**Background**

We sell camera drones online, at about 250 dollars, to people who film holidays and trips and have never flown before. Most returns are for parcel damage, broken propellers and collisions with things the pilot didn't see. We need a foldable camera quadcopter that travels in a shoulder bag, films steadily and notices obstacles by itself.

**Goals**

- Hover for 28 minutes on one charge, on a power budget of 95 W.
- Weigh no more than 700 g ready to fly.
- Fold, with everything fitted, into a bag pocket 215 mm long, 185 mm wide and 135 mm high.
- Keep the picture level and steady while the aircraft leans up to 30° forward or sideways, and aim anywhere from level to straight down.
- Detect obstacles all round at 15 m, with a fresh look in every direction at least every 1.5 s. This function will also be sold as an extra, so the customer must be able to fit and remove it without tools.
- Let the customer change the battery without tools, and a broken propeller with a small screwdriver.

**Constraints**

- 60,000 a year, at a factory cost of no more than 95 dollars.
- Dry weather, 0 to 40 °C, landing on grass or paving.
- Packed folded, it must survive parcel drops from 1 m.
- It records on a microSD card that can be reached from outside, and charges through USB-C.
- Any laser must be class 1 to IEC 60825-1. The battery must pass UN 38.3 and IEC 62133-2.
- The maker is a consumer electronics firm with its own tool room, plastics and rubber moulding, press shop, machining, painting, circuit board line and assembly. Regular suppliers provide castings, forgings, sintered and turned parts, springs, composites, motors, cells, optics and radio modules.

**Design reasoning**

**Energy, weight and the loads that follow**

28 minutes at 95 W is 44.3 Wh. I plan on 623 g, which is 6.1 N, or 1.53 N a rotor. Thrust grows with the square of speed, so going from 5,500 rpm in hover to 9,500 rpm at full throttle gives 1.53 × (9,500/5,500)² = 4.6 N a rotor. For a hard landing I take five times the weight on one front foot, 31 N.

**Arms that fold one above the other**

Fixed arms are out: the rear motors stand 240 mm apart and carry 194 mm propellers, so the aircraft is 434 mm wide against 185. The arms therefore swing 120° on vertical pivots and lie along the body.

At one height, front and rear arms would lie side by side. A 27 mm pod beside an 11 mm arm puts one pair 19 mm further out, so the folded pods would be 129 mm across, not 91. So the front arms sit 40 mm higher and fold over the rear ones. The folded rear rotors end at 46 mm above the feet and the front arms above them begin at 56.5.

Only the high front arms need legs. When folded, these drop behind the rear hinge housings. On the ground the tail rests on the belly cover, with the nose about 2.6° up.

**Propellers that give way**

The blades swing freely and spin holds them out, so they fold for the bag and yield to a knock. The 2.5 g of a blade beyond its root, centred 46 mm from the rotor's axis, pulls 0.0025 × 0.046 × 995² = 114 N at full throttle. A strap ties the heads of the two steel shoulder screws together, so that neither bends as a cantilever. Blades, hub and strap are glass-filled nylon. Removing two screws frees the strap and both blades.

At 1,100 rpm/V the motor gives 8.7 mN m per ampere. Its 7 A at full throttle makes 0.061 N m before losses, for a need of about 0.054. In hover the need falls with the square of the speed to 0.018 N m, against 0.03 rated.

**A hinge without a lock**

A locking button on each arm would add parts and a step to forget. I set the rotors' directions so that each motor's reaction presses its arm on the open stop, and a spring detent takes the lock's place.

The arm's eye turns on an 8.3 mm journal below and a 3 mm pin above, 11 mm apart. Lift of 4.6 N at 112.5 mm is 0.52 N m, so each bearing carries 47 N. The hard landing's 31 N, about 120 mm out, makes that about 340 N; whether hinge, arm and leg bear it must be worked out before release. Their play of 0.06 mm lets the motor rock about 0.6 mm up or down. The stepped post is stainless steel, metal injection moulded; turning wouldn't give its ridge and rectangular flange in one operation.

A 0.9 mm wire spring, squeezed 2.05 mm at 16.3 N/mm, presses an acetal cam on the ridge with 33 N. On 30° flanks, 2.4 mm from the axis, that is about 0.05 N m before friction. What drag, lean and knocks ask of it is still to be worked out.

The arms are PC-ABS channels with glued and screwed covers, which make closed boxes round the wires.

**The battery decides the fuselage**

Three 3.8 V, 3,900 mAh cells in series hold 44.5 Wh. Two larger cells would raise the full-throttle current from about 30 to 45 A, beyond a 40 A blade connector.

The pack slides in from the tail, which leaves the roof free for satellite reception and obstacle sensing. A 45° bevel under its sides matches rails in the tray, so it can't go in upside down. The case is flame-retardant PC-ABS. It leaves the 31.2 mm cell stack 1.6 mm, or 5%, to swell, which the cells' maker has yet to confirm as enough, and a partition keeps the cells off the protection board with its 40 A fuse. Two sprung side tongues latch it.

Below lie the flight board, on rubber grommets, and the video module, on a 1 mm stamped aluminium plate with air slots ahead of it and under it.

**Keeping the picture level**

Correcting the image electronically for 30° either way would use up 60° of a 90° lens, and couldn't look straight down. So the camera hangs on three direct-drive motors: yaw ±25°, roll ±35°, and pitch from 35° up to 110° down.

Yaw is the hardest axis in a sideways lean. Even if all 26 g (estimated) hung 18 mm from it, it would need 0.026 × 9.81 × sin 30° × 18 = 2.3 mN m, against 3 rated. The unit sways on four hollow silicone dampers at an estimated 28 to 35 Hz, well below the rotors' 92 Hz in hover.

**One laser that turns**

A fixed laser ranger sees one spot. A ring of twelve, 30° apart, would still leave gaps and cost twelve modules. The cost aim settles it: one 20 m class 1 module turns in a head on the roof.

The pedestal lifts its receiver 14 mm clear of the front propellers. The gear motor stands beside the spindle, because a slip ring for the ranger's four wires takes the axis. 75 rpm through 12 and 18 teeth gives 50 rpm. Spring tongues hold the turret in its well and free it at about 5 N (estimated); an 8-way plug connects it, and a pin stops it from being fitted backwards.

**Making the pieces**

At 60,000 a year moulds pay for themselves, so all plastic pieces are injection moulded: 1.5 mm ABS for the shells, 1 to 1.2 mm walls for most smaller pieces. Arm slots open upward and bosses stand along the draw; slides are kept for side openings, latches and motor seats. The feet are pressed rubber. Thread-forming screws save inserts. Motors, cells, camera, radio and ranger are bought.

**Wires past the hinges**

Each arm carries three motor wires and a light pair. They are clamped at its root, pass round the pivot and keep their folding slack in the hull. The front arms also carry an aerial lead to a strip in the leg, clear of metal. The two supply wires run twisted, so that their fields largely cancel at the compass in the nose.

**Assembly and service**

Arms, gimbal, turret and pack are built on the bench. The hull takes the video module, lamps and gimbal, then the rear arms, flight board, front arms and tray. The roof's leads meet in one plug, and eight screws close the shells. The belly cover comes off with four screws and gives access to the aerial and camera sockets. A broken arm is a workshop job, since its motor wires are soldered to the flight board.

**Check against the brief**

- Flight time: missed with a landing reserve. 44.5 Wh / 95 W = 28.1 minutes, but only to an empty pack; to be tested. The cells must grow by that reserve and the hover stay at 95 W. There is room only lengthwise, in the hollow cap behind them, and that narrows to about 33 mm inside against their 35. So they must become narrower as well as longer, and the case's rear wall and the cap's ribs must make way; the reserve and the cells' size are to be worked out. Each percent adds about 2 g.
- Mass: met as drawn, 623 g. The larger cells, second ranger and thicker arm roots must share the 77 g left.
- Folded size: met as drawn, 191 × 167 × 118 mm with the camera level; a limp camera can add about 5 mm of length. The pods are only 91 mm across; the splayed blades cost the rest. The second ranger must fit in the 17 mm of height left.
- Level picture: met by range, 35° against 30° in pitch and roll. A clear view is missed: from a few degrees of forward lean the front propellers show in the picture's upper corners, and at 30° they reach well into it. A narrower lens, its angle to be worked out, must keep them out and will show less. Steadiness to be tested.
- Aim: met, level to straight down. That takes 0 to 90° down, or 30° up to 60° down at full forward lean, and the pitch range is 35° up to 110° down.
- Obstacles: missed in flight. In hover the ratings meet it, 20 m and 1.2 s a turn, but only in one thin plane. That plane tips with the aircraft: at 30° of lean the beam is 7.5 m too low after 15 m. The ranger must see a whole fan, up to 30° above its plane, at every turn, and a second, clip-on one what roof and propellers hide below it, clear of the ground on which the belly now rests; their places, range and cost are to be worked out, and detection in flight then tested.
- Removal without tools: met for the turret. The battery needs none either, but its latches aren't safe to press until they have the stop named below. Propellers need only a screwdriver: met.
- Card and charging: met. The card slot is in the right side. The USB-C port is under the roof, so the pack must come out to charge.
- Parcel drops, landing on grass with the belly's air slots close to the ground and the rear blade tips less than 30 mm above it, heat at 40 °C, flight time at 0 °C, where cells give less, laser class and battery standards: to be tested.
- Cost: not costed; parts and assembly must be priced against the 95 dollars before release. Moulded pieces, plastic gears and lock-free hinges serve it; the second ranger will add to it.

Weak spots: a push of an estimated 20 to 25 N on an open front arm, against its stop, begins to yield its root. A cracked arm can fail in flight, so the root must be thickened to bear a hand's full push. The battery's latches free only a few tenths of a millimetre before their tongues touch the cells. That can start a fire: a fixed stop in the case must end their travel sooner. Those tenths are too few for a moulded stop, so it needs narrower cells; their width is to be worked out. I accept that nothing is sealed against rain.

The model that follows has none of these changes yet. Next steps, all due before its release:

1. Draw the latch stop, choose cells that clear it, and rangers, then redraw pack, head and belly.
2. Draw the arm root, then press samples of it and of the latch.
3. Try lenses and choose one.

design.py (build123d, millimetres) builds the pieces and their assembly, and ends with product, the parts list, where each made piece names the folder of its shop programs. Its other words: bodies: what moves as one, the first standing still; joins: how the copies of a body hold; joints: a tree, each at 0 in the pose drawn; after: joints that move first; holds_by: the pair that keeps a setting, or hand, or load; lifted: off the floor for this move; stops: copies that meet at the end of a range; couples: gears, screws, belts and cables; followers: pushed along until they touch; springs: their two ends; cables: drawn only; order: each copy with the way it comes from, and how far; show: about six seconds of the product at work; comes_out: pulls right out; limbs: a latch, tab or flap that bends as part of its piece; yearly: how many are made in a year; spec: the ratings, loads, sizes and flows of such a product; drives: what moves each axis; tools: tool points with their payload; balances: it walks, flies, swims or balances. Part 1 of 4:

FILE: design.py
"""KF104 MAX 2: folding camera quadcopter with a three-axis gimbal and a laser obstacle turret. The nose points to -y, +x is its left."""
import math
from collections import namedtuple
from functools import cache

from build123d import *

SIDES = (1, -1)  # left, right


def polar(r, degrees):
    return r * math.cos(math.radians(degrees)), r * math.sin(math.radians(degrees))


def rect(a0, a1, b0, b1, r=0):
    """Corners (a, b, radius) of a rectangle."""
    return [(a0, b0, r), (a1, b0, r), (a1, b1, r), (a0, b1, r)]


def centred(width, height, r=0, a=0, b=0):
    return rect(a - width / 2, a + width / 2, b - height / 2, b + height / 2, r)


def pairs(*places):
    """Each place (x, y), on the left and on the right."""
    return [(side * x, y) for x, y in places for side in SIDES]


# Mouldings and screws
WALL, THIN, DRAFT = 1.5, 1.2, 1  # shells, small pieces, usual draft
PLAY, GLUE = 0.2, 0.05  # between moulded pieces that move; at each side of a glued one
Screw = namedtuple("Screw", "d pilot clear boss sink cup")  # thread, cored pilot, clearance hole, boss, counterbore, tube round it
SCREW, SMALL_SCREW = Screw(1.7, 1.3, 1.9, 4, 3.8, 6.2), Screw(1.4, 1.1, 1.6, 3.4, 3, 5)  # thread-forming

# Fuselage: corners are (x, y, radius), from the nose to the tail
ROOF_Z, BELLY_Z, SHOULDER_Z = 84, 10, 57
SIDE_DRAFT = 0.7
NOSE_INNER, NOSE_OUTER = (16.8, -89.6), (32.6, -75.6)
PLAN = [(0, -91.3, 140), (*NOSE_INNER, 4), (*NOSE_OUTER, 5), (37.2, -17, 3), (21.6, -2.5, 36), (21.6, 86.4, 3), (0, 88.2, 120)]
BAND_Z = [75, 75, 74.4, 74, 78, 78.3, 78.3]  # lower edge of the chamfer band at each corner
BAND_SLOPE = 0.55
PANEL = (15.5, -69, 79)  # the flat of the roof: half width, front, rear
PANEL_R, HIP_DROP, HIP_RUN = 5, 12, (32, 42, 24)  # the roof falls by HIP_DROP over these runs: sideways, forward, rearward
KNUCKLE_Z = [66.3, 65.8, 62, 59, 59]  # where the nose's wall turns under
CHIN = [11, 7, 3, 1, 1]  # and how far its underside lies in, edge by edge
TUB = [(19.6, -35.7, 2), (22.4, -30, 2), (22.4, 87.2, 3), (0, 89, 120)]
TAIL_NOTCH = [(23, 68.5), (18.2, 79.5), (18, 95), (30, 95)]  # room for the folded front motors
NOSE_SEAM_Z, LINTEL_Z, TAIL_SEAM_Z = 73.5, 71.3, 31.3
SEAM = [(-120, NOSE_SEAM_Z), (-50.5, NOSE_SEAM_Z), (-50, LINTEL_Z), (1, LINTEL_Z), (3, 56.5), (16, 56.5), (40, TAIL_SEAM_Z), (120, TAIL_SEAM_Z)]  # (y, z)
HOUSING = [(19, 41.8), (36.6, 47.4, 0.8), (36.6, 71, 0.8), (21.2, 88), (19, 86)]  # rear hinge housing
HOUSING_Z, CAP_EDGE_Z, CAP_Z, CAP_CHAMFER = 13.5, 35.5, 39, 1.6
OVAL_Y, OVAL, OVAL_RIM = 67.8, (20.4, 9.8), 1.2  # power button
PAD, PAD_Z, REST_Y, CATCH_Y = (12.4, 11.4, 2.5), 70, 31, 59  # side pads: length, height, thickness
GRILLE, GRILLE_Z, GRILLE_PITCH = (22.4, 1.4), 67.2, 1.9  # width and thickness, lower edge, holes
LAMP = [(1.6, 68), (19, 64.6), (19.4, NOSE_SEAM_Z), (0.6, NOSE_SEAM_Z)]  # (along the nose's corner face, z)
LAMP_WINDOW = [(5.5, 69.3), (17, 71.2), (17.4, 72.4), (3.6, 72.4)]
LAMP_DEPTH, LAMP_PLATE, LAMP_LIGHT = 4, 1.4, (9.5, 8.2, 65)  # socket, its back plate; the light board: along, behind, z

# Inside the fuselage
NOSE_SCREWS, TAIL_SCREWS, NOSE_SCREW_Z = pairs((26.3, -68), (26.3, -53)), pairs((24.6, 79.5)), 70  # a driver passes beside the gimbal
HINGE_SCREWS, HINGE_SCREW_Z, CUP_RIM = pairs((12.5, -38.8)), 66, 1.2  # beside the front hinges; the rims of the hull's cups guide the shell's bosses
SHELL_SCREWS = [(NOSE_SCREWS, NOSE_SCREW_Z), (HINGE_SCREWS, HINGE_SCREW_Z), (TAIL_SCREWS, TAIL_SEAM_Z)]
DOVETAIL, DOVETAIL_Y, DOVETAIL_REACH = [(19.6, 1.5), (21.45, 3)], (9.5, 22, 33), (4, 5.5)  # tongues that lock the side walls: (x, half width), places, above and below the seam
BAY, BAY_Z, BAY_HOLE = rect(-20, 20, -77, -43, 7), 62.5, 14  # recess for the gimbal's damper plate
BAY_SLOT, BAY_SLOT_AT = (6.2, 2.4, 0.8), (6.2, -47.4)  # one each side, for the gimbal's leads
HATCH, BELLY_COVER, BELLY_COVER_Z = rect(-12, 12, -18, 57, 3), rect(-18, 18, -30, 69, 5), 7.4
BELLY_SCREWS = pairs((12, -24), (12, 63))
VIDEO_POSTS, VIDEO_Z, FLOW_Y, FLOW_D = pairs((16.5, 0), (16.5, 38)), 16, 19, 7
TRAY_POSTS, GROMMET_Z, GROMMET = pairs((15.3, -12), (15.3, 50)), 28.8, (3.6, 5, 7, 1.6)  # bore, neck, flange, its thickness
FLIGHT_BOARD, FLIGHT_T = rect(-19.5, 19.5, -31, 60, 2), 1.2
TRAY_LEG_Z = GROMMET_Z + 2 * GROMMET[3] + FLIGHT_T
TRAY_Z, TRAY_HALF, TRAY_WALL_Z = 41.2, 19.9, 66
KEEL_X, RAIL_H, GUIDE_X = 17.3, 1.4, 19.8  # the battery's bevelled underside, the tray's rails and the ribs beside its lid
TRAY_TAIL, TRAY_RAMP, RAIL_LEAD = 12, (4, 0.8), 8  # the tray's floor behind the rails, the ramp at its edge, and the length over which the rails open out
GIMBAL_BOARD, GIMBAL_BOARD_Z, GIMBAL_POSTS = (36, 34), 68.2, [(0, -74), (0, -46)]
GPS_Y, GPS_Z, GPS_BOSS_X = -55.4, 76.8, 17
ROOF_SOCKET, ROOF_SOCKET_Y, ROOF_PLUG_H = (12, 4.4, 5), -38.2, 2  # where the roof's leads are plugged in, on the nose's floor
BUTTON_BOSS_X, BUTTON_Z, BUTTON_BOARD = 14.5, 79.8, (34, 6.8, 1.2)
BUTTON_ROOT = 1  # the flexure's eye, between boss and board
CARD_SLOT = centred(12, 2, 0.5, 19, 21)  # microSD, on the right side
AIR_INLET, AIR_INLET_AT, AIR_INLET_PITCH = (1.6, 8, 0.6), (0, 18), 3
LATCH_WINDOW = centred(7, 6, 0.5, CATCH_Y + 1.5, PAD_Z)

# Arms: u (x) runs from the pivot to the motor, z from the tongue's underside; eave and ridge are heights at the root and at the pod
Arm = namedtuple("Arm", "pivot z angle fold length offset eave ridge pod_top dish step screws")
FOLD = 120
FRONT = Arm((25, -28.5), 59.5, -30, FOLD, 112.5, 7, (14.2, 12.6), (18.5, 16), 11, 3, 22.3, (34, 72))
REAR = Arm((28.5, 64.5), 19.5, 30, -FOLD, 107.5, 3, (14.2, 10), (17.8, 12.4), 7.7, 1.2, 19.6, (32, 66))
ARM_W, RIDGE_W, TONGUE, ARM_BOTTOM, STEP_SKEW = 11, 3, 11.5, -3, 0.42
EYE_R, POD_D, POD_DRAFT = 5.2, 27, 1
ROOT_RIBS, RIB_T = [(7.8, 5.8), (11, 4.2), (14.5, 2.4), (18.2, 2.4)], 1.3  # bulkheads behind the stops: u and lower edge, and their thickness
ROOT_WALL, ROOT_LINING = 2.1, [(-9, 8), (4, 8), (6.6, 2.6), (26, 2.6), (32, 12), (33, 22), (-9, 22)]  # thicker walls at the root, and (u, z) of where they lie
PHASE_WIRE, COAX, CORE = 1.3, 0.8, 0.6  # outside diameters of an arm's wires
PHASE_LANE, COAX_LANE, LIGHT_LANES, PINCH = 1.4, -2.8, (3.3, 2.6), 0.1  # where they lie under the bulkheads, and how far these squeeze them
VENT_U, VENT_D, VENT_PITCH = 28, 1, 2.5  # three vents each side, so far from the motor
POD_SCREWS, POD_LIGHT, POD_LIGHT_DROP = [(-2, 9.1), (-2, -9.1)], 6.4, 4.4
LEAD_HOLE, SEAT_T = centred(4, 6, 1, -9.4), 2  # in the motor's seat, and the seat's thickness
COVER_LIP, COVER_LIP_END = (THIN, 1.6), 25  # a cover's glued lips: thickness and height; so far from the motor they end
BAND_R, BAND_ANGLE, BAND_H, BAND_LEVEL = 15.4, 38, 3.2, 1.8  # light band on the front pods
LEG_TOP, LEG_FOOT, LEG_BULGE, FOOT_H = (3.6, 12.2, 11.2), (4.3, 9.6, 10), 14, 6.5  # inner face, outer corners, width
LEG_SCREW, LEG_HOLE, LEG_SPIGOT, ANTENNA_DROP = -0.5, centred(4, 5.8, 1, 8.4), 8, 11
POD_LENS_D, POD_LENS_T = 25.6, 1.4

# Detent hinge, greased; the eye runs on the post's journal below and on its pin above
PIN_FOOT, PIN_D, PIN_TOP, POST_FLANGE, POST_FLANGE_T = 3.2, 3, 17.4, centred(12, 9, 2), 1.2
JOURNAL_D, JOURNAL_H, EYE_COLLAR, HINGE_PLAY = 8.3, 1.6, 1.5, 0.06  # the collar on the tongue lengthens the upper bearing; play on the diameter
POST_FOOT, POST_THREAD, POST_DRILL = -PLAY - POST_FLANGE_T, 3.5, 4.2  # its foot, and the depths of the M2 hole there
CAM_D, CAM_T, CAM_LUG, CAM_PLAY = 6.1, 2.4, (3.95, 2.4), 0.15  # two lugs (reach, width) slide in slots of the eye
RIDGE_FOOT, RIDGE_CREST, FLANK, CAM_BIAS = 3.4, 0.6, 30, 0.25  # the post's ridge and the slope of its flanks; at either stop the cam still stands so far up a flank
CAM_Z, RIDGE_H, GROOVE = JOURNAL_H + CAM_BIAS, (RIDGE_FOOT - RIDGE_CREST) / 2 * math.tan(math.radians(FLANK)), 180 - FOLD  # each of the cam's two grooves spans that angle
SPRING_D, SPRING_WIRE, SPRING_FREE, SPRING_COILS = 6, 0.9, 8.4, 3
SPRING_Z, SPRING_TOP, SHIM_Z = CAM_Z + CAM_T, 10.6, TONGUE + EYE_COLLAR
SHIM, CLIP = (3.2, 7, 0.5), (2.3, 6, 0.6)  # nylon washer M3 and E-clip DIN 6799: inside, outside, thickness
CLIP_Z = SHIM_Z + SHIM[2]
BOSS_Z = CLIP_Z + CLIP[2] + 0.1  # the upper shell guides the post from here on
HINGE_FLOOR_Z = {FRONT: SHOULDER_Z, REAR: REAR.z - 2.6}  # the hull's underside, where the post's screw bears

# Brushless motor 2204, from its mounting face
BELL_D, BELL_Z, BELL_TOP, BELL_CROWN, SHAFT_D = 26.2, 3.7, 13.7, 2.6, 3
BASE_D, BASE_T, MOTOR_PCD, TUBE_D = 23, 2.8, 14, 8.6
STATOR_D, STATOR_H, STATOR_Z, TEETH, MAGNETS = 22, 4, 5.2, 12, 14
MOTOR_BEARING, MOTOR_BEARING_Z = (3, 7, 3), (1.2, 6.8)  # 683
PROP_SCREW = 6.2  # M2, from the shaft

# Propeller, from the bell's top; blade rows: radius, leading edge (across, z), trailing edge (across, z), thickness
BLADE_PIVOT, ROOT_D, HUB_T, STRAP_Z, STRAP = 7.5, 7.6, 1.6, 6.3, (23, 8.4, 2)
PIVOT_D, PIVOT_L, PIVOT_HEAD, PIVOT_THREAD, BLADE_PLAY = 2.5, 7.2, (3, 0.8), (1.6, 2.4), 0.1  # a blade's steel shoulder screw, which goes into the bell
HUB_LOBES, HUB_RIM = [(2.6, -8.8, 2), (10.6, -3.4, 2), (10.6, 3.4, 2), (2.6, 8.8, 2)], 0.9
BLADE = [(11, 3.3, 4, -3.3, 3.9, 3), (14, 4.6, 4.3, -4.6, 3.3, 2.7), (17, 5.7, 4.6, -7.4, 2.2, 2.4), (20, 6.6, 4.9, -11.2, 0.5, 2.1), (23, 7.2, 5.1, -13.6, -0.8, 2), (26.5, 7.7, 5.3, -14.5, -1.5, 1.9), (31, 8.1, 5.4, -14.2, -1.4, 1.8),
         (37, 8.4, 5.5, -13.1, -0.9, 1.7), (44, 8.5, 5.6, -11.9, -0.3, 1.7), (52, 8.4, 5.6, -10.5, 0.4, 1.6), (60, 8.1, 5.6, -9.1, 1.1, 1.5), (68, 7.7, 5.6, -7.7, 1.8, 1.4), (76, 7.1, 5.6, -6.3, 2.5, 1.4), (83, 6.5, 5.5, -5.1, 3.1, 1.4),
         (88, 5.9, 5.4, -4.2, 3.5, 1.4), (92, 5.1, 5.3, -3.4, 3.8, 1.3), (95, 3.8, 5, -2.4, 4, 1.2), (96.8, 1.4, 4.6, -0.9, 4.2, 1.1)]
CAMBER = 0.05
AEROFOIL = [(0, 0), (0.03, 0.6), (0.12, 0.9), (0.3, 1), (0.55, 0.95), (0.8, 0.72), (0.96, 0.42), (1, 0)]  # share of the chord, share of the thickness; the thinnest trailing edge that fills
ROTOR_POSE = {"left front": 51, "right front": 127, "left rear": 133, "right rear": 51}

# Gimbal: yoke and camera are drawn about the point where the roll and pitch axes cross
GIMBAL, YAW_Y = (0, -78, 35.5), -60
YAW_RANGE, ROLL_RANGE, PITCH_RANGE = [-25, 25], [-35, 35], [-35, 110]  # from stop to stop; the camera is aimed from level to straight down
GM_D, GM_H, GM_PLATE, GM_PCD, GM_BORE = 12, 5.8, 1.7, 6, 2.4  # gimbal motors, two M1.4 holes in each face
GM_CLEAR, GM_HEAD, GM_PILOT, GM_FIT = 1.5, (3, 0.6), 1.1, 0.04  # their screws' holes and heads; depth and play of the spigots and recesses that centre them
TAIL_SLOT, TAIL_WAY = centred(1.2, 4.6, 0.4), 2.3  # for a motor's flat lead, 4 wide: the slot in its seat, and half the width of its way
STOP_D, YAW_STOP_R, YAW_STOP_Z, UPRIGHT_HALF = 2.4, 8.4, 1.6, 4.5  # stop pegs; the yaw stops' radius and how far they overlap the yaw arm's upright
PITCH_LUG, PITCH_LUG_X = 30, (17.2, 18.6)  # the camera's stop lug: its angle, and where it meets the block in the yoke arm
CUP_D, CUP_BORE = 15.4, 12.8
DAMPERS, DAMPER_NECK, DAMPER_D, DAMPER_T, DAMPER_WALL = pairs((15, -10), (15, 10)), 4, 8, 1.4, 0.4
PLATE_Z = 57.8  # the damper plate's underside
YOKE_IN, YOKE_OUT, YOKE_HALF, YOKE_END, YOKE_WAY = 14, 20.5, 6.3, 19.5, 3.3
BAR, ROLL_FACE = (15.3, 18.5), 18.8  # the yoke's cross bar: front and back; the roll motor's rotor
BAR_SCREWS, BAR_DOWELS, DOWEL = [(16.9, 1.7), (16.9, -1.7)], [(16.9, 4.6), (16.9, -4.6)], (1.6, 1.6)
YOKE_CAP, CAP_BOSS = (10.8, 8.8, 1.9), (8.6, 0.3)  # disc, strip, thickness; the raised middle of the disc
IDLER, IDLER_WAY, IDLER_FLOAT = (6, 10, 3), 4, 0.15  # bearing MR106; the bore of its pin, which the camera's plugs pass, and the pin's play
CAMERA_HALF, CAMERA_SEAM, CAMERA_BACK, CAMERA_FACE, CAMERA_PAD = 13.3, -7, 13.6, -12.3, 13.5
CAMERA_SECTION, CAMERA_NOSE, CAMERA_WINDOW = centred(2 * CAMERA_HALF, 26, 4), centred(24, 21.2, 4.2, b=-0.6), centred(22.4, 19.6, 3.5, b=-0.6)
LENS_X, HOOD_D, SPOT_X, GLASS_T, BEZEL_T = -3.8, 12.4, 7, 0.5, 1
SENSOR_Y, SENSOR_POSTS = -1.5, [(7, -7), (-7, 7.5)]  # back of the image board

# Laser turret: the head is drawn about its axis, at mid height
TURRET_Y, WELL_Z, WELL_DRAFT = -20.5, 78, 1.5
TURRET_PLUG, TURRET_TONGUE, TURRET_PLUG_AT = (10, 3, 2.4), (8.6, 1.2, 3), (-3, TURRET_Y - 8.3)  # 8 ways at 1 mm
TURRET_SOCKET, TURRET_FLANGE = (11.6, 3.4, 4.5), (13.6, 4.6, 0.8)
KEY_PIN, KEY_PIN_AT = (2.6, 5.5), (-7.6, TURRET_Y - 0.8)  # it stops a turret that is turned round, before the plug meets anything
PEDESTAL, PEDESTAL_TOP = centred(25, 26.6, 2, b=TURRET_Y), centred(20.8, 21.4, 2, b=TURRET_Y)
PEDESTAL_EDGE_Z, PEDESTAL_Z, PEDESTAL_CHAMFER = 97.6, 99.8, 1.2
HEAD, HEAD_R, HEAD_Z = (32, 22, 18.2), 7.4, 109.2  # width, depth, height
HEAD_SCREW, HEAD_HOLE, HEAD_RIM = -3.4, 5, 1.1
RECEIVER, EMITTER = (3.4, 11.4), (-5.5, 3.8)  # x and diameter of the two lenses
SPINDLE_D, SPINDLE_BORE, SPINDLE_FLAT, SPINDLE_END = 5, 2, 2.1, 89.4
MODULE, PINION_TEETH, WHEEL_TEETH, GEAR_Z, GEAR_T = 0.5, 12, 18, 94.6, 2.6
GEARMOTOR, GEARMOTOR_Z = (6, 15, 2), WELL_Z + THIN  # diameter, length, shaft
GEARMOTOR_AT = Vector(*polar(MODULE * (PINION_TEETH + WHEEL_TEETH) / 2, 45)) + (0, TURRET_Y)
POT, POT_Z, LEAD_SLIT = (8.4, 2.4), 89.6, 1.6
SLIP_RING, SLIP_ROTOR = (6, 9.6), (4, 2, 3)  # capsule: diameter, length; its rotor: diameter, depth, length of the stub
PEDESTAL_SCREWS = [(-7, TURRET_Y + 7), (7, TURRET_Y - 7)]
CLICK_Y, CLICK_Z, CLICK_SLIT = (TURRET_Y - 9.5, TURRET_Y + 1.5), (79.9, 82.1), 0.7  # the base's two spring tongues: root and end, lower and upper edge
CLICK_BEAD, CLICK_W, CLICK_LEDGE_Z = 0.45, 3, 82  # their beads: beyond the pedestal's side, width; the edge that they hook under

BATTERY, BATTERY_Y, BATTERY_Z, BATTERY_WALL = (39.2, 92, 34.8), -20, TRAY_Z, 1
BATTERY_END_Y, POWER_Z = BATTERY_Y + BATTERY[1], BATTERY_Z + BATTERY[2] / 2
NOSE_LEAD, NOSE_RAMP, CASE_LIP = (1.5, 4), (0.8, 2.4), 0.7  # lead-in at its sides, and above and below; height of the step joint between its halves
CELL = (35, 79, 10.4)  # three of them leave 1.6 in the case to swell
CELL_FACE_Y = BATTERY_END_Y - 1.6 - CELL[1]  # their tab ends
THERMISTOR, THERMISTOR_X, THERMISTOR_LEAD = (2.4, 1.2), {"monitor": -1.5, "charger": 1.5}, 0.4  # beads on the middle cell: diameter and thickness, places, leads
POWER_PLUG, BLADE_PITCH, BLADE_L = (18, 6), 2.5, 4  # blade connector, from -x: two blades for plus, one for the power key, one for data and two for minus
POWER_FLANGE, POWER_SOCKET_L = (22, 1.7, 3.1), 6  # the socket's flange: width, and its faces ahead of the bay; the socket's length
BATTERY_BOARD, BATTERY_BOARD_Y, PARTITION_Y = (34, 32.4, 1), BATTERY_Y + 4.5, -10.55
LATCH_ROOT_Y, LATCH_ROOT_T, LATCH_W, BARB_X, BARB_W, LATCH_SWING = 51.5, 1.7, 7.6, 20.3, 4.4, 4.1  # the tongue tapers to the wall's thickness; about 6 N frees it, before it meets the cells
CAP_RIB_X = 10
CAP_STEP_Z = 47

# Boards and modules
LIGHT_BOARD = (6.6, 13, 0.8)
SWITCH, SWITCH_STEM, BUTTON_SWING = (4, 1.5), 2, 1.1  # tactile switch: side and height; its stem
HEAT_PLATE, HEAT_PLATE_T, HEAT_PLATE_HOLE = centred(39, 46, 2, b=FLOW_Y), 1, 2
VIDEO_GAP, VIDEO_T, VIDEO_TONGUE = 2, 1, rect(-10.5, 10.5, -15, 0, 1.5)  # the tongue carries the sockets of antennas and camera over the hatch
VIDEO_SOCKETS, VIDEO_SOCKET = [(8.2, -10), (-3, -10), (-8.2, -10)], (3, 1.6)
GIMBAL_BOARD_T = 1

# Where the leads meet the boards: (x, y) on each board
PHASES, PHASE_PITCH = {FRONT: (11.6, -23.8), REAR: (11.6, 38)}, 4.2  # the middle one of a motor's three holes
SUPPLY_HOLES = [(0, -28.2), (0, -23.6)]
FLIGHT_SOCKETS = {"gps": (-6, -12.5), "turret": (5, -12.5), "button": (-15, 1), "right front": (-8, 1), "gimbal": (0.4, 1), "left front": (8.8, 1), "pack": (15.3, 1)}
FLIGHT_SOCKETS_UNDER = {"video": (10.4, 8), "left rear": (4, 54), "right rear": (-4, 54)}
GIMBAL_SOCKETS = {"flight": (-8.6, 12.4), "left lamp": (6.6, -12.4), "right lamp": (-6.6, -12.4)}
FLEX_SOCKETS = {"roll": (13.4, 4.8), "pitch": (13.4, -5.4), "yaw": (-13.4, -5.4), "camera": (-13.4, 4.3)}  # on top, with their mouths toward the board's sides
FLEX_MOUTH, FLEX_Z = 3.8, 0.8  # from such a socket's place to its mouth, and from the board to the lead
SOCKET_MOUTH, SOCKET_Z = 2.6, 1.6  # from a socket's middle to its mouth, and from the board to the lead
LIGHT_HOLES, BUTTON_HOLES = pairs((1.4, -4.9)), [(6, 1.4), (8.8, 1.4)]
CELL_HOLES = [(-14, 0), (3, -5), (-3, -5), (14, 0)]  # the pack's minus, the two taps and its plus
THERMISTOR_HOLES, THERMISTOR_PITCH = {"monitor": (-4.4, -8), "charger": (12, -14.9)}, 1.9  # the first of each pair
CHARGE_PORT, CHARGE_MOUTH = (9.2, 3.5, 0.4), 0.2  # window for the USB-C socket in the battery's lid; the socket's mouth lies so far under the lid's face

CUT, KEEP, ASIDE = Mode.SUBTRACT, Mode.INTERSECT, Mode.PRIVATE
UP, DOWN = (Align.CENTER, Align.CENTER, Align.MIN), (Align.CENTER, Align.CENTER, Align.MAX)


def tan(degrees):
    return math.tan(math.radians(degrees))


def both_sides(half):
    """A whole outline from its corners at a >= 0."""
    return [*half, *((-a, *rest) for a, *rest in reversed(half) if a)]


def inset(corners, by):
    """The outline with its edges moved inward: by one distance, or by one for the edge after each corner."""
    n, points = len(corners), [Vector(*c[:2]) for c in corners]
    by = by if isinstance(by, (list, tuple)) else [by] * n
    hand = math.copysign(1, sum(points[k - 1].cross(points[k]).Z for k in range(n)))
    moved = []
    for k, corner in enumerate(corners):
        p, q = (points[k] - points[k - 1]).normalized(), (points[(k + 1) % n] - points[k]).normalized()
        turn = hand * p.cross(q).Z
        point, r = points[k] + (q * by[k - 1] - p * by[k]) / turn, corner[2] if len(corner) > 2 else 0
        moved.append((point.X, point.Y, r and max(r - math.copysign(1, turn) * max(by[k - 1], by[k]), min(r, 0.3))))
    return moved


def spot(a, b, level, along):
    """The point (a, b) of a sketch that lies across the axis named, at that level on it."""
    return Vector({"x": (level, a, b), "y": (a, level, b), "z": (a, b, level)}[along])


def outline(corners, level, along="z"):
    """A closed wire with rounded corners, at one level or at one for each corner."""
    n = len(corners)
    points = [spot(c[0], c[1], h, along) for c, h in zip(corners, level if isinstance(level, list) else [level] * n)]
    bends = []
    for k, corner in enumerate(corners):
        p, q = (points[k] - points[k - 1]).normalized(), (points[(k + 1) % n] - points[k]).normalized()
        back = (corner[2] if len(corner) > 2 else 0) * tan(p.get_angle(q) / 2)
        bends.append((points[k] - p * back, p, points[k] + q * back))
    edges = []
    for k, (start, heading, end) in enumerate(bends):
        if (end - start).length > 1e-6:
            edges.append(Edge.make_tangent_arc(start, heading, end))
        if (bends[(k + 1) % n][0] - end).length > 1e-6:
            edges.append(Edge.make_line(end, bends[(k + 1) % n][0]))
    return Wire(edges)


class Ruled(BasePartObject):
    """A ruled loft through (corners, level) sections."""

    def __init__(self, sections, along="z", mode=Mode.ADD):
        super().__init__(Solid.make_loft([outline(corners, level, along) for corners, level in sections], ruled=True), mode=mode)


class Prism(BasePartObject):
    """An outline extruded from start to end; it narrows on the way by the draft."""

    def __init__(self, corners, start, end, draft=DRAFT, along="z", mode=Mode.ADD):
        if draft:
            solid = Solid.make_loft([outline(corners, start, along), outline(inset(corners, abs(end - start) * tan(draft)), end, along)], ruled=True)
        else:
            solid = Solid.extrude(Face(outline(corners, start, along)), spot(0, 0, end - start, along))
        super().__init__(solid, mode=mode)


class Peg(BasePartObject):
    """A boss or cored hole of diameter d at start; it narrows toward end by the draft."""

    def __init__(self, d, start, end, draft=DRAFT, along="z", at=(0, 0), mode=Mode.ADD):
        plane, length = Plane(spot(*at, start, along), z_dir=spot(0, 0, end - start, along)), abs(end - start)
        solid = Solid.make_cone(d / 2, d / 2 - length * tan(draft), length, plane) if draft else Solid.make_cylinder(d / 2, length, plane)
        super().__init__(solid, mode=mode)


def pilot(screw, mouth, depth, along="z", at=(0, 0)):
    """Cores the hole for a thread-forming screw, with its lead-in; depth is signed."""
    Peg(screw.pilot + 0.06, mouth, mouth + depth, 0.6, along, at, mode=CUT)
    Peg(screw.d + 0.1, mouth, mouth + math.copysign(0.4, depth), 35, along, at, mode=CUT)


def other_hand(part, plane=Plane.YZ):
    with BuildPart() as twin:
        add(part)
        mirror(about=plane, mode=Mode.REPLACE)
    return twin.part


def side_x(z):
    """Half the width of the tail at that height."""
    return PLAN[5][0] + (BAND_Z[5] - z) * tan(SIDE_DRAFT)


def all_round(values):
    return [*values, *values[-2:0:-1]]


@cache
def roof(wall=0.0):
    half, front, rear = PANEL
    side, ahead, behind = HIP_RUN
    panel = both_sides([(half, front, PANEL_R), (half, rear, 0.5)])
    eaves = both_sides([(half + side, front - ahead, PANEL_R + side), (half + side, rear + behind, 4)])
    with BuildPart() as hip:
        Ruled([(eaves, 0), (eaves, ROOF_Z - HIP_DROP - wall), (panel, ROOF_Z - wall)])
    return hip.part


@cache
def canopy(wall=0.0):
    """The upper shell's outer body, or the room that far inside it."""
    plan, band, foot = both_sides(PLAN), all_round(BAND_Z), TAIL_SEAM_Z - 2
    lean = (BAND_Z[5] - foot) * tan(SIDE_DRAFT)
    rise = 7
    with BuildPart() as body:
        Ruled([(inset(plan, wall - lean), foot - wall), (inset(plan, wall), [z - wall / 4 for z in band]), (inset(plan, wall + rise * BAND_SLOPE), [z + rise - wall / 4 for z in band]), (inset(plan, wall + rise * BAND_SLOPE + 0.5), ROOF_Z + 3)])
        add(roof(wall), mode=KEEP)
        for side in SIDES:
            notch = [(side * x, y) for x, y, _ in inset(TAIL_NOTCH, -wall)]
            Prism(notch, ROOF_Z - 9, ROOF_Z + 1, -DRAFT, mode=CUT)
    return body.part


def housing(side, wall=0.0, inner=None):
    """The plan of a rear hinge housing; inner: how far its edge toward the tub lies in."""
    return [(side * x, y, r) for x, y, r in inset(HOUSING, [wall, wall, wall, wall, wall if inner is None else inner])]


def hinge_cap(side, wall=0.0):
    plan = housing(side, wall) if not wall else [(side * x, y, r) for x, y, r in inset([(side_x(CAP_Z) - WALL, 42.3), *HOUSING[1:3], (side_x(CAP_Z) - WALL, 88.6)], wall)]
    return Ruled([(inset(plan, -0.05), TAIL_SEAM_Z - 1), (inset(plan, 0.1), CAP_EDGE_Z - wall / 3), (inset(plan, CAP_CHAMFER - wall / 3), CAP_Z - wall)], mode=ASIDE)


def below_seam():
    return Prism([*SEAM, (120, -40), (-120, -40)], -80, 80, 0, "x", mode=ASIDE)


def battery_opening():
    top = BATTERY_Z + BATTERY[2] + 0.5
    return Prism([(BATTERY_END_Y - 0.5, TRAY_Z), (120, TRAY_Z - 0.8), (120, top + 0.8), (BATTERY_END_Y - 0.5, top)], -30, 30, 0, "x", mode=ASIDE)


def latch_window(side):
    return Prism(LATCH_WINDOW, side * 19.2, side * 23, -DRAFT, "x", mode=ASIDE)


def turret_well(wall=0.0):
    return Prism(inset(PEDESTAL, -wall), ROOF_Z, WELL_Z - wall, WELL_DRAFT, mode=ASIDE)


def click_windows():
    """Openings in the well's walls for the turret's beads; they are cored from below."""
    return [Prism(centred(2, CLICK_W + 1.4, 0, side * (PEDESTAL[1][0] + 0.7), TURRET_Y), WELL_Z - 2, CLICK_LEDGE_Z, 0.6, mode=ASIDE) for side in SIDES]


def turret_socket_recess():
    return Prism(inset(centred(*TURRET_FLANGE[:2], 0, *TURRET_PLUG_AT), -GLUE), WELL_Z - TURRET_FLANGE[2], WELL_Z, 0, mode=ASIDE)


def seam_z(y):
    (y0, z0), (y1, z1) = next((a, b) for a, b in zip(SEAM, SEAM[1:]) if a[0] <= y < b[0])
    return z0 + (z1 - z0) * (y - y0) / (y1 - y0)


def dovetails(play=0.0):
    """Tongues under the upper shell's side walls or, with play, their pockets in the hull."""
    above, below = DOVETAIL_REACH
    plan = [*DOVETAIL, *((x, -half) for x, half in DOVETAIL[::-1])]
    return [Prism(inset([(side * x, y + half) for x, half in plan], -play), seam_z(y) + above, seam_z(y) - below - 4 * play, 0.6, mode=ASIDE) for y in DOVETAIL_Y for side in SIDES]


def oval(more=0.0):
    return centred(OVAL[0] + 2 * more, OVAL[1] + 2 * more, OVAL[1] / 2 + more - 0.2, b=OVAL_Y)


@cache
def make_upper_shell():
    with BuildPart() as fittings:  # bosses and ribs under the roof
        for places, z in SHELL_SCREWS[:2]:
            with Locations(*places):
                Peg(SCREW.boss, z, ROOF_Z, -DRAFT)
        with Locations(*pairs(FRONT.pivot)):
            Peg(SHIM[1], FRONT.z + BOSS_Z, ROOF_Z, -DRAFT)
        with Locations(*pairs((GPS_BOSS_X, GPS_Y))):
            Peg(SCREW.boss, GPS_Z, ROOF_Z, -DRAFT)
        with Locations(*pairs((BUTTON_BOSS_X, OVAL_Y))):
            Peg(SMALL_SCREW.boss, BUTTON_Z, ROOF_Z, -DRAFT)
        for x in (9, -9):  # these keep the battery down
            Prism(centred(0.8, 56, 0, x, 26), BATTERY_Z + BATTERY[2] + PLAY, ROOF_Z, -DRAFT)
        wall = BATTERY_Y - PLAY - WALL - 0.3
        for side in SIDES:
            for y in (REST_Y, CATCH_Y + 6):  # these centre it; the rear ones are the faces that its barbs catch on
                Prism(centred(0.9, 4, 0, side * (GUIDE_X + 0.45), y), POWER_Z + 1.4, ROOF_Z - 5, -0.65)
            Ruled([(centred(thick, deep, 0, side * 10.6, wall + face - deep / 2), z) for thick, deep, face, z in ((1.1, 1.6, -0.6, TRAY_WALL_Z - 4), (1.15, 2.8, 0.05, TRAY_WALL_Z - 2.5), (1.5, 7, 0.2, WELL_Z - 1))])  # prop for the tray's wall, which also keeps the power socket down
        add(turret_well(THIN))
        Prism(inset(centred(*TURRET_FLANGE[:2], 0, *TURRET_PLUG_AT), -1), WELL_Z - TURRET_FLANGE[2] - THIN, WELL_Z, -DRAFT)
        add(roof(WALL / 2), mode=KEEP)
    with BuildPart() as shell:
        add(canopy())
        for side in SIDES:
            add(hinge_cap(side))
            add(hinge_cap(side, WALL), mode=CUT)
        add(below_seam(), mode=CUT)
        add(dovetails())
        add(canopy(WALL), mode=CUT)
        add(battery_opening(), mode=CUT)
        add(fittings.part)
        with Locations(*pairs(REAR.pivot)):
            Peg(SHIM[1], REAR.z + BOSS_Z, CAP_Z - 1, -DRAFT)
        with Locations(*TAIL_SCREWS):
            Peg(SCREW.boss, TAIL_SEAM_Z, CAP_Z - 1, -DRAFT)
        # raised rims round the turret and the button
        Prism(inset(PEDESTAL, -1), ROOF_Z - 0.5, ROOF_Z + 0.5, 10)
        Prism(oval(OVAL_RIM + PLAY), ROOF_Z - 0.5, ROOF_Z + 0.7, 10)
        add(turret_well(), mode=CUT)
        Prism(PEDESTAL, ROOF_Z, ROOF_Z + 1, -20, mode=CUT)
        add(turret_socket_recess(), mode=CUT)
        Prism(inset(centred(*TURRET_SOCKET[:2], 0, *TURRET_PLUG_AT), -GLUE), WELL_Z, WELL_Z - 3, 0, mode=CUT)
        Peg(KEY_PIN[0], WELL_Z, WELL_Z + KEY_PIN[1] - 0.6, at=KEY_PIN_AT)
        Peg(KEY_PIN[0] - 0.2, WELL_Z + KEY_PIN[1] - 0.6, WELL_Z + KEY_PIN[1], 40, at=KEY_PIN_AT)
        add(click_windows(), mode=CUT)
        Prism(oval(PLAY), ROOF_Z - WALL - 0.1, ROOF_Z + 1, 0, mode=CUT)
        add([latch_window(side) for side in SIDES], mode=CUT)
        for arm, top in ((FRONT, ROOF_Z - 6), (REAR, CAP_Z - WALL)):
            with Locations(*pairs(arm.pivot)):
                Peg(PIN_D + 0.05, arm.z + BOSS_Z, top, 0.55, mode=CUT)
                Peg(PIN_D + 0.7, arm.z + BOSS_Z, arm.z + BOSS_Z + 0.5, 40, mode=CUT)
        for places, z in SHELL_SCREWS:
            for at in places:
                pilot(SCREW, z, 5.5, at=at)
        for side in SIDES:
            pilot(SCREW, GPS_Z, 4.8, at=(side * GPS_BOSS_X, GPS_Y))
            pilot(SMALL_SCREW, BUTTON_Z, 3.3, at=(side * BUTTON_BOSS_X, OVAL_Y))
    return shell.part


def nose_plan():
    """The shoulders' plan, ending where it has run into the tub."""
    return both_sides([*PLAN[:5], (PLAN[5][0], 17)])


@cache
def nose(wall=0.0):
    """The hull's tray under the nose and shoulders, or the room that far inside it."""
    plan, floor = nose_plan(), SHOULDER_Z + wall * (FRONT.z - PLAY - SHOULDER_Z) / WALL
    knuckle = [max(z + wall / 2, floor + 0.8) for z in [*KNUCKLE_Z, KNUCKLE_Z[-1]]]
    chin = [d + wall * 0.7 + 0.3 for d in CHIN]
    bottom = [(x, y, r and min(r, cap)) for (x, y, _), (*_, r), cap in zip(inset(plan, [*chin, wall, *chin[::-1]]), [(*c, 0)[:3] for c in plan], [60, 3, 3, 2, 36, 0, 0, 36, 2, 3, 3])]
    with BuildPart() as body:
        Ruled([(inset(plan, wall - 0.5), NOSE_SEAM_Z + 1 + wall), (inset(plan, wall - 0.1), [*knuckle, *knuckle[:0:-1]]), (bottom, floor)])
    return body.part


def tub(wall=0.0):
    plan, top = both_sides(TUB), SHOULDER_Z + 1.5
    low = BELLY_Z + 1.5 + wall
    lean = (top - low) * tan(SIDE_DRAFT)
    return Ruled([(inset(plan, wall), top + 2 * wall), (inset(plan, wall + lean), low), (inset(plan, wall + lean + 1), BELLY_Z + wall)], mode=ASIDE)


def nose_floor_z():
    return FRONT.z - PLAY


def lamp_place(side=1):
    """The nose's corner face: x along it, y into the nose."""
    (x0, y0), (x1, y1) = NOSE_INNER, NOSE_OUTER
    return Location((side * x0, y0, 0), (0, 0, side * math.degrees(math.atan2(y1 - y0, x1 - x0))))


def lamp_light_places():
    along, behind, z = LAMP_LIGHT
    return [lamp_place(side) * Location((side * along, behind, z)) for side in SIDES]


def arm_slot(arm, side):
    """All that an arm's tongue sweeps; its two ends are the stops."""
    turn, far = arm.fold / FOLD, 45
    outer, inner = -turn * (arm.offset + ARM_W / 2), -turn * (arm.offset - ARM_W / 2)
    open_, shut = (Location(arm.pivot, arm.angle + a) for a in (0, arm.fold))
    points = [place * Location(p) for place, p in ((open_, (-6, outer)), (open_, (far, outer)), (shut, (far, inner)), (shut, (14, inner)), (shut, (0, turn * (EYE_R + 0.4))))]
    corners = [(side * p.position.X, p.position.Y) for p in points]
    corners.insert(2, (side * (arm.pivot[0] + 60), arm.pivot[1] + turn * 35))
    return Prism(corners, arm.z - PLAY, arm.z + 40, -0.6, mode=ASIDE)


def shell_screw_wells():
    """Counterbores of the screws that close the shells."""
    return [Peg(SCREW.sink, z - WALL, z - 22, -0.6, at=at, mode=ASIDE) for places, z in SHELL_SCREWS for at in places]


def gimbal_bay(wall=0.0):
    return Prism(inset(BAY, -wall), BAY_Z + wall, SHOULDER_Z - 1, -2, mode=ASIDE)


def air_inlets():
    return [Prism(centred(*AIR_INLET, k * AIR_INLET_PITCH, AIR_INLET_AT[1]), TUB[0][1] + 2.6, TUB[0][1] - 1, -DRAFT, "y", mode=ASIDE) for k in range(-4, 5)]


def card_slot():
    return Prism(CARD_SLOT, -20, -23, -DRAFT, "x", mode=ASIDE)

def grille_notch(more=0.0):
    return [(GRILLE[0] / 2 + more, GRILLE_Z - more), (GRILLE[0] / 2 + 0.15 + more, NOSE_SEAM_Z), (-GRILLE[0] / 2 - 0.15 - more, NOSE_SEAM_Z), (-GRILLE[0] / 2 - more, GRILLE_Z - more)]


@cache
def make_hull():
    with BuildPart() as sockets:  # the nose's wall is thicker round the lamps
        for side in SIDES:
            with Locations(lamp_place(side)):
                Prism(centred(21, LAMP_DEPTH + 1, 0, side * 10.2, (LAMP_DEPTH - 1) / 2), NOSE_SEAM_Z - 1.5, SHOULDER_Z, -DRAFT)
        with Locations(*lamp_light_places()):
            Peg(SMALL_SCREW.boss, 0, SHOULDER_Z - LAMP_LIGHT[2], -DRAFT)
        for places, z in SHELL_SCREWS[:2]:
            with Locations(*places):
                Peg(SCREW.cup, z + CUP_RIM, SHOULDER_Z, -0.6)
                Peg(SCREW.boss + 2 * GLUE, z, z + CUP_RIM, -10, mode=CUT)
        add(gimbal_bay(WALL - 0.1))
        add(nose(WALL / 2), mode=KEEP)
    with BuildPart() as hull:
        add(nose())
        add(tub())
        for side in SIDES:
            Prism(housing(side), TAIL_SEAM_Z, HOUSING_Z)
        add(below_seam(), mode=KEEP)
        add(nose(WALL), mode=CUT)
        add(tub(WALL), mode=CUT)
        for side in SIDES:
            Prism(housing(side, WALL, 0), TAIL_SEAM_Z + 1, REAR.z - PLAY, mode=CUT)
            Prism([(side * 23.2, 44.8), (side * 34.7, 48.6), (side * 34.7, 70.4), (side * 30, 75.4), (side * 23.2, 75.4)], HOUSING_Z - 1, HINGE_FLOOR_Z[REAR], mode=CUT)  # cored from below
            for arm in (FRONT, REAR):
                add(arm_slot(arm, side), mode=CUT)
        add(sockets.part)
        add(gimbal_bay(), mode=CUT)
        # posts for the boards, the tray and the belly cover
        floor = BELLY_Z + 1
        with Locations(*TAIL_SCREWS):
            Peg(SCREW.cup - 0.6, TAIL_SEAM_Z, HOUSING_Z + 1, -0.6)
        with Locations(*VIDEO_POSTS, *BELLY_SCREWS):
            Peg(SCREW.boss, VIDEO_Z, floor, -DRAFT)
        with Locations(*GIMBAL_POSTS):
            Peg(SCREW.boss, GIMBAL_BOARD_Z, BAY_Z + 1, -DRAFT)
        for x, y in TRAY_POSTS:
            Peg(SCREW.boss + 0.2, GROMMET_Z, floor, -0.6, at=(x, y))
            Peg(GROMMET[0], GROMMET_Z, TRAY_LEG_Z, 0.6, at=(x, y))
            Prism(centred(6, 0.9, 0, x + math.copysign(2.5, x), y), REAR.z - 1, floor + 1, -0.6)
            Prism(centred(7, 0.9, 0, x, y), GROMMET_Z, floor, -0.6)
        for side in SIDES:  # the roof socket stands between these
            Prism(centred(1, ROOF_SOCKET[1], 0, side * (ROOF_SOCKET[0] / 2 + 0.5 + GLUE), ROOF_SOCKET_Y), nose_floor_z() - 0.2, nose_floor_z() + 2.5, 0)
        # openings
        Prism(HATCH, BELLY_Z - 1, BELLY_Z + 2, 0, mode=CUT)
        Peg(BAY_HOLE, BAY_Z - 1, BAY_Z + 2, 0, at=(0, YAW_Y), mode=CUT)
        with Locations(*[(x, YAW_Y + y) for x, y in DAMPERS]):
            Peg(DAMPER_NECK, BAY_Z - 1, BAY_Z + 2, 0, mode=CUT)
        with Locations(*pairs(BAY_SLOT_AT)):
            Prism(centred(*BAY_SLOT), BAY_Z - 1, BAY_Z + 2, 0, mode=CUT)
        add([*air_inlets(), card_slot(), *dovetails(GLUE)], mode=CUT)
        Prism(grille_notch(), PLAN[0][1] - 2, PLAN[0][1] + 4, 0, "y", mode=CUT)
        for side in SIDES:
            with Locations(lamp_place(side)):
                Prism([(side * a, z) for a, z in LAMP], -2, LAMP_DEPTH + 0.6, 0, "y", mode=CUT)
            for arm in (FRONT, REAR):
                with Locations(arm_place(arm, side)):
                    Prism(inset(POST_FLANGE, -0.05), 0, POST_FOOT, 0, mode=CUT)
                    Prism(inset(POST_FLANGE, -0.05), -PLAY - 0.3, -PLAY + 0.05, -40, mode=CUT)
                    Peg(2.2, 0, HINGE_FLOOR_Z[arm] - arm.z, 0, mode=CUT)
        add(shell_screw_wells(), mode=CUT)
        for places, z in SHELL_SCREWS:
            with Locations(*places):
                Peg(SCREW.clear, z - 2, z + 1, 0, mode=CUT)
        for places, z, depth in ((VIDEO_POSTS, VIDEO_Z, -4.8), (BELLY_SCREWS, BELLY_Z, 4.8), (GIMBAL_POSTS, GIMBAL_BOARD_Z, -4.6), (TRAY_POSTS, TRAY_LEG_Z, -5.5)):
            for at in places:
                pilot(SCREW, z, depth, at=at)
        for place in lamp_light_places():
            pilot(SMALL_SCREW, LAMP_LIGHT[2], -3.8, at=tuple(place.position)[:2])
    return hull.part


@cache
def make_belly_cover():
    with BuildPart() as cover:
        Ruled([(BELLY_COVER, BELLY_Z), (inset(BELLY_COVER, 1.2), BELLY_COVER_Z)])
        Prism(inset(BELLY_COVER, 2), BELLY_Z, BELLY_COVER_Z + THIN, 10, mode=CUT)
        with Locations(*BELLY_SCREWS):
            Peg(SCREW.cup, BELLY_Z, BELLY_COVER_Z + 1, -DRAFT)
            Peg(SCREW.sink, BELLY_Z - THIN, BELLY_COVER_Z - 1, 0, mode=CUT)
            Peg(SCREW.clear, BELLY_Z - 2, BELLY_Z, 0, mode=CUT)
        Peg(FLOW_D + 1, BELLY_COVER_Z, BELLY_Z, 0, at=(0, FLOW_Y), mode=CUT)
        with Locations((0, FLOW_Y - 19), (0, FLOW_Y + 21)), GridLocations(3.6, 0, 6, 1):  # air outlets under the heat plate
            Prism(centred(1.6, 24, 0.7), BELLY_COVER_Z, BELLY_Z, 0, mode=CUT)
    return cover.part


def grille_y():
    return PLAN[0][1] + 1.2


@cache
def make_grille():
    with BuildPart() as grille:
        Prism(grille_notch(-GLUE), grille_y(), grille_y() + GRILLE[1], 0, "y")
        with BuildSketch(Plane.XZ.offset(-grille_y())):
            with Locations(*[((column - (9 + row % 2) / 2) * GRILLE_PITCH, GRILLE_Z + 1.5 + polar(GRILLE_PITCH, 60)[1] * row) for row in range(3) for column in range(10 + row % 2)]):
                RegularPolygon(0.52, 6, rotation=30)
        extrude(amount=-GRILLE[1], mode=CUT)
    return grille.part


@cache
def make_left_lamp_plate():
    face = LAMP_DEPTH - LAMP_PLATE
    with BuildPart() as plate:
        Prism(inset(LAMP, GLUE), face, LAMP_DEPTH, 0, "y")
        for slope in (35, -35):  # diamond hatching
            with Locations(Location((10, face, 69), (0, slope, 0))), Locations(*[(0, 0, 1.5 * k) for k in range(-6, 7)]):
                Prism([(-0.1, -0.35), (0.25, 0), (-0.1, 0.35)], -14, 14, 0, "x", mode=CUT)
        Prism(LAMP_WINDOW, face - 1, LAMP_DEPTH, 0, "y", mode=CUT)
    return plate.part


@cache
def make_right_lamp_plate():
    return other_hand(make_left_lamp_plate())


@cache
def make_left_lamp_lens():
    with BuildPart() as lens:
        Prism(inset(LAMP_WINDOW, GLUE), LAMP_DEPTH, LAMP_DEPTH - 2.4, 0, "y")
    return lens.part


@cache
def make_right_lamp_lens():
    return other_hand(make_left_lamp_lens())


@cache
def make_power_button():
    with BuildPart() as button:
        Prism(oval(), ROOF_Z - 2.2, ROOF_Z + 0.4, 2)
        Prism(oval(-THIN), ROOF_Z - 2.2, ROOF_Z - 0.8, 2, mode=CUT)
        Peg(2.1, ROOF_Z - 0.7, BUTTON_Z - BUTTON_ROOT + SWITCH[1], 2, at=(0, OVAL_Y))  # plunger
        for side in SIDES:  # two cranked flexures run from the cap to the screwed eyes
            Peg(SMALL_SCREW.boss, BUTTON_Z, BUTTON_Z - BUTTON_ROOT, 0, at=(side * BUTTON_BOSS_X, OVAL_Y))
            Prism([(side * x, OVAL_Y + side * y) for x, y in ((-3, 3.6), (-1.8, 3.6), (-1.8, 6), (BUTTON_BOSS_X - 0.6, 6), (BUTTON_BOSS_X - 0.6, 0), (BUTTON_BOSS_X + 0.6, 0), (BUTTON_BOSS_X + 0.6, 7.2), (-3, 7.2))], BUTTON_Z, BUTTON_Z - BUTTON_ROOT, 0)
            Prism(centred(1.2, 1.4, 0, side * -2.4, OVAL_Y + side * 4.3), BUTTON_Z, ROOF_Z - 2, 0)
            Peg(SMALL_SCREW.clear, BUTTON_Z, BUTTON_Z - BUTTON_ROOT, 0, at=(side * BUTTON_BOSS_X, OVAL_Y), mode=CUT)
    return button.part


def pad_place(y, side):
    """On the tail's side, with z pointing out of it and x toward the tail."""
    return Location((side * side_x(PAD_Z), y, PAD_Z), (0, -side * SIDE_DRAFT, 0)) * Location(Plane((0, 0, 0), x_dir=(0, 1, 0), z_dir=(side, 0, 0)))


@cache
def make_arm_rest():
    """Rubber pad against the folded front arm."""
    with BuildPart() as rest:
        Prism(centred(*PAD[:2], 0.6), 0, PAD[2], 6)
        Prism(centred(PAD[0] - 3, PAD[1] - 3, 0.5), PAD[2], PAD[2] - 0.4, 20, mode=CUT)
    return rest.part


@cache
def make_battery_catch():
    """A soft frame with a tongue that, when it is pressed, pushes the battery's barb out of the shell's window."""
    length, height, thick = PAD
    with BuildPart() as catch:
        Prism(centred(length, height, 0.6), 0, thick, 6)
        Prism(centred(length - 3, height - 3, 0.5), 0, thick, 0, mode=CUT)
        Prism(rect(1 - length / 2, length / 2 - 2.5, 2.5 - height / 2, height / 2 - 2.5, 0.5), thick, thick - 1.1, 0)
        Peg(2.6, thick - 0.8, BARB_X - side_x(PAD_Z) + 0.1, at=(2.3, 0))  # pusher
    return catch.part


def tray_ramp():
    """What is cut off the floor's rear edge, so that the battery rides up on it."""
    end, (run, drop) = BATTERY_END_Y + TRAY_TAIL, TRAY_RAMP
    return Prism([(end - run, TRAY_Z), (end + run / 4, TRAY_Z - 1.25 * drop), (end + run / 4, TRAY_Z + 1), (end - run, TRAY_Z + 1)], -30, 30, 0, "x", mode=ASIDE)


@cache
def make_tray():
    """Floor and front wall of the battery bay; its legs hold the flight board's grommets down."""
    front, rails_end = BATTERY_Y - PLAY, BATTERY_END_Y - 0.5
    half, low = POWER_PLUG[0] / 2 + GLUE, POWER_Z - POWER_PLUG[1] / 2
    with BuildPart() as tray:
        Prism(rect(-TRAY_HALF, TRAY_HALF, front - 2, BATTERY_END_Y + TRAY_TAIL, 2), TRAY_Z, TRAY_Z - WALL, 0)
        add(tray_ramp(), mode=CUT)
        Prism(rect(-TRAY_HALF + 3, TRAY_HALF - 3, front - WALL - 0.3, front), TRAY_Z, TRAY_WALL_Z, 0.6)
        for side in SIDES:
            # the power socket's flange drops into a slot between the wall and these buttresses, which take the push of plugging in
            buttress = rect(side * half, side * (half + 1.7), front - 7.4, front - 1)
            Prism(buttress, TRAY_Z, TRAY_Z - WALL, 0)
            Prism(buttress, TRAY_Z, low + POWER_PLUG[1], 0.55)
            # the rails fit only the battery's underside, so that it can't go in upside down; they open out toward the tail
            rail = lambda foot, high: [(side * x, TRAY_Z + z) for x, z in ((foot, 0), (foot + high, high), (TRAY_HALF, high), (TRAY_HALF, 0))]
            Ruled([(rail(KEEL_X + 0.3, RAIL_H), BATTERY_Y + 1), (rail(KEEL_X + 0.3, RAIL_H), rails_end - RAIL_LEAD), (rail(TRAY_HALF - 0.6, 0.2), rails_end)], "y")
        Prism(rect(-half - 3, half + 3, front - POWER_FLANGE[2] - GLUE, front - POWER_FLANGE[1] + 0.02), low, TRAY_WALL_Z, -0.55, mode=CUT)
        Prism([(-half, low), (half, low), (half + 0.2, TRAY_WALL_Z), (-half - 0.2, TRAY_WALL_Z)], front - 3, front + 1, 0, "y", mode=CUT)
        for y in (4, 26):  # air windows
            Prism(rect(-11, 11, y, y + 17, 3), TRAY_Z, TRAY_Z - WALL, 0, mode=CUT)
        with Locations(*TRAY_POSTS):
            Peg(SCREW.cup + 0.4, TRAY_LEG_Z, TRAY_Z - 1, -DRAFT)
            Peg(SCREW.sink, TRAY_LEG_Z + WALL, TRAY_Z + 1, -DRAFT, mode=CUT)
            Peg(SCREW.clear, TRAY_LEG_Z, TRAY_Z, 0, mode=CUT)
    return tray.part


def arm_place(arm, side):
    return Location((side * arm.pivot[0], arm.pivot[1], arm.z), (0, 0, 90 - side * (90 - arm.angle)))


def pod_place(arm, side, z=0.0):
    hand = -side if arm is FRONT else side
    return arm_place(arm, side) * Location((arm.length, hand * arm.offset, z))


def mount_z(arm):
    """The motor's seat."""
    return arm.pod_top + 0.5 - BELL_Z


def arm_plan(arm, wall=0.0, open_root=False):
    """The tongue is swept round the pivot on its outer side, and stays open there for the wires."""
    outer, inner = arm.offset + ARM_W / 2, arm.offset - ARM_W / 2
    knee = (-outer * tan(22.5), outer)
    reach = outer * tan(22.5) + 1
    tip = (knee[0] - polar(reach, 45)[0], knee[1] - polar(reach, 45)[1])
    plan = [(1, 0.6 - EYE_R), (14, inner), (arm.length, inner), (arm.length, outer), (*knee, outer), tip, (-2.2, 0.6)]
    return inset(plan, [wall] * 5 + [-1 if open_root else 0, wall])


def skewed(arm, profile):
    """A (u, z) profile carried across the arm at the slant of its shoulders."""
    return Ruled([([(u + arm.step - STEP_SKEW * v, *rest) for u, *rest in profile], arm.offset + v) for v in (-32, 32)], "y", mode=ASIDE)


def under_arm(arm, lift=0.0):
    """All that lies below an arm's underside."""
    return skewed(arm, [(-70, lift), (lift / 2 + 1.6, lift, 3), (lift + 3.6, ARM_BOTTOM + lift), (150, ARM_BOTTOM + lift), (150, -40), (-70, -40)])


@cache
def arm_body(arm, wall=0.0):
    """The arm's outer body, or the room that far inside it, running on below the underside."""
    low, hub = ARM_BOTTOM - 1 - wall, (arm.length, arm.offset)

    def gable(eave, ridge):
        edge, crest = ARM_W / 2 - 0.3, RIDGE_W / 2
        foot = eave - (ridge - eave) * 1.5 / (edge - crest) - 1.4 * wall
        return [(arm.offset + v, z) for v, z in both_sides([(edge + 1.5, low - 1), (edge + 1.5, foot), (crest - 0.4 * wall, ridge - wall)])]

    with BuildPart() as body:
        Ruled([(gable(arm.eave[0] + 0.2, arm.ridge[0] + 0.3), 12), (gable(arm.eave[1] - 0.3, arm.ridge[1] - 0.4), arm.length)], "x")
        top = TONGUE - wall
        add(skewed(arm, [(-60, top), (1.8 + wall, top, 3.5), (6 + wall, top + 9), (-60, top + 9)]), mode=CUT)
        Prism(rect(-20, arm.step - 1, -20, 20), low - 1, top, 0)
        Prism(arm_plan(arm, wall - (ARM_BOTTOM - low) * tan(DRAFT), wall > 0), low, 20, mode=KEEP)
        Peg(BELL_D + 1 + 2 * wall, arm.pod_top if not wall else mount_z(arm) - wall, 25, -DRAFT, at=hub, mode=CUT)
        Peg(POD_D - 2 * wall, low, arm.pod_top if not wall else mount_z(arm) - wall, POD_DRAFT, at=hub)
        if not wall:  # gussets between beam and pod
            Prism([(arm.length + u, arm.offset + v) for u, v in ((-16.5, -5.1), (-10, -8.6), (-10, 8.6), (-16.5, 5.1))], low, arm.pod_top - 0.3)
            Peg(2 * EYE_R + 0.2, -1, TONGUE)
    return body.part


def cam_lugs(more=0.0):
    reach, width = CAM_LUG
    return centred(width + more, 2 * (reach + more) - 0.2, 0.4)


def clamped_z(d):
    """The underside of a wire under the two deep bulkheads; they squeeze all but the coaxial lead."""
    return ROOT_RIBS[-1][1] - d + (-GLUE if d == COAX else PINCH)


def vent_places(arm):
    middle = 4.4 if arm is FRONT else 3.6
    return [(arm.length - VENT_U, middle + k * VENT_PITCH) for k in (-1, 0, 1)]


def cover_screws(arm):
    return [*((u, arm.offset) for u in arm.screws), *((arm.length + u, arm.offset + v) for u, v in POD_SCREWS)]


def cover_screw_z(arm, at):
    """Where a cover's cup meets the arm's boss."""
    return ARM_BOTTOM + 2.8 - arm.dish * (at[0] > arm.length - POD_D / 2)


def band_window(arm, more=0.0):
    return centred(13 + 2 * more, 1.8 + 2 * more, 0.5, arm.offset, BAND_LEVEL)


@cache
def make_arm(arm):
    """The right front or left rear arm: a gabled channel with the hinge eye at one end and the motor pod at the other."""
    hub, seat = (arm.length, arm.offset), mount_z(arm)
    with BuildPart() as bosses:
        for at in cover_screws(arm):
            Peg(SCREW.boss - 0.4, cover_screw_z(arm, at), 20, -0.6, at=at)
        Peg(SCREW.boss - 0.4, seat - POD_LIGHT_DROP, seat, -DRAFT, at=(arm.length + POD_LIGHT, arm.offset))
        Peg(2 * EYE_R, 0, TONGUE, -DRAFT)
        Peg(MOTOR_PCD + 6, seat - SEAT_T, seat, -DRAFT, at=hub)  # thicker under the motor's screws
        with BuildPart():  # the root bears a hand's push against either stop
            Prism(ROOT_LINING, -2 * ARM_W, 2 * ARM_W, 0, "y")
            add(arm_body(arm, ROOT_WALL), mode=CUT)
        for u, edge in ROOT_RIBS:  # the two deep ones also clamp the wires on the cover
            Prism(centred(RIB_T, 2 * ARM_W, 0, u, arm.offset), edge, TONGUE, -0.6)
        add(arm_body(arm, THIN / 2), mode=KEEP)
    with BuildPart() as part:
        add(arm_body(arm))
        add(arm_body(arm, THIN), mode=CUT)
        Peg(2 * EYE_R - 0.3, 0, TONGUE - 0.5, 0)
        add(under_arm(arm), mode=CUT)
        add(bosses.part)
        # hinge eye: the lower bearing, the pocket for cam and spring, and the upper bearing, each with its lead-in
        Peg(SHIM[1], TONGUE - 0.2, SHIM_Z)
        Peg(JOURNAL_D + HINGE_PLAY, 0, JOURNAL_H + 0.15, 0, mode=CUT)
        Peg(JOURNAL_D + 0.5, 0, 0.3, 45, mode=CUT)
        Peg(CAM_D + 2 * CAM_PLAY, 0, SPRING_TOP, 0.55, mode=CUT)
        Peg(CAM_D + 1, JOURNAL_H + 0.1, JOURNAL_H + 0.5, 45, mode=CUT)
        with Locations(Rot(0, 0, -GROOVE / 2)):
            Prism(cam_lugs(CAM_PLAY), JOURNAL_H, SPRING_Z + RIDGE_H + 0.4, 0.55, mode=CUT)
        Peg(PIN_D + HINGE_PLAY, SPRING_TOP, SHIM_Z, 0, mode=CUT)
        Peg(PIN_D + 0.6, SPRING_TOP, SPRING_TOP + 0.3, 45, mode=CUT)
        with Locations(hub):  # motor seat
            Peg(BASE_D + 0.4, seat, arm.pod_top + 1, -DRAFT, mode=CUT)
            Peg(7, seat - SEAT_T, seat, 0, mode=CUT)
            Prism(LEAD_HOLE, seat - SEAT_T, seat, 0, mode=CUT)
            with PolarLocations(MOTOR_PCD / 2, 4, 45):
                Peg(2.2, seat - SEAT_T, seat, 0, mode=CUT)
        for at in cover_screws(arm):
            pilot(SCREW, cover_screw_z(arm, at), 4.4, at=at)
        pilot(SMALL_SCREW, seat - POD_LIGHT_DROP, 3.7, at=(arm.length + POD_LIGHT, arm.offset))
        for at in vent_places(arm):
            Peg(VENT_D, arm.offset - ARM_W, arm.offset + ARM_W, 0, "y", at, mode=CUT)
        if arm is FRONT:
            Prism(band_window(arm), arm.length + 9, arm.length + POD_D / 2 + 1, -DRAFT, "x", mode=CUT)
    return part.part
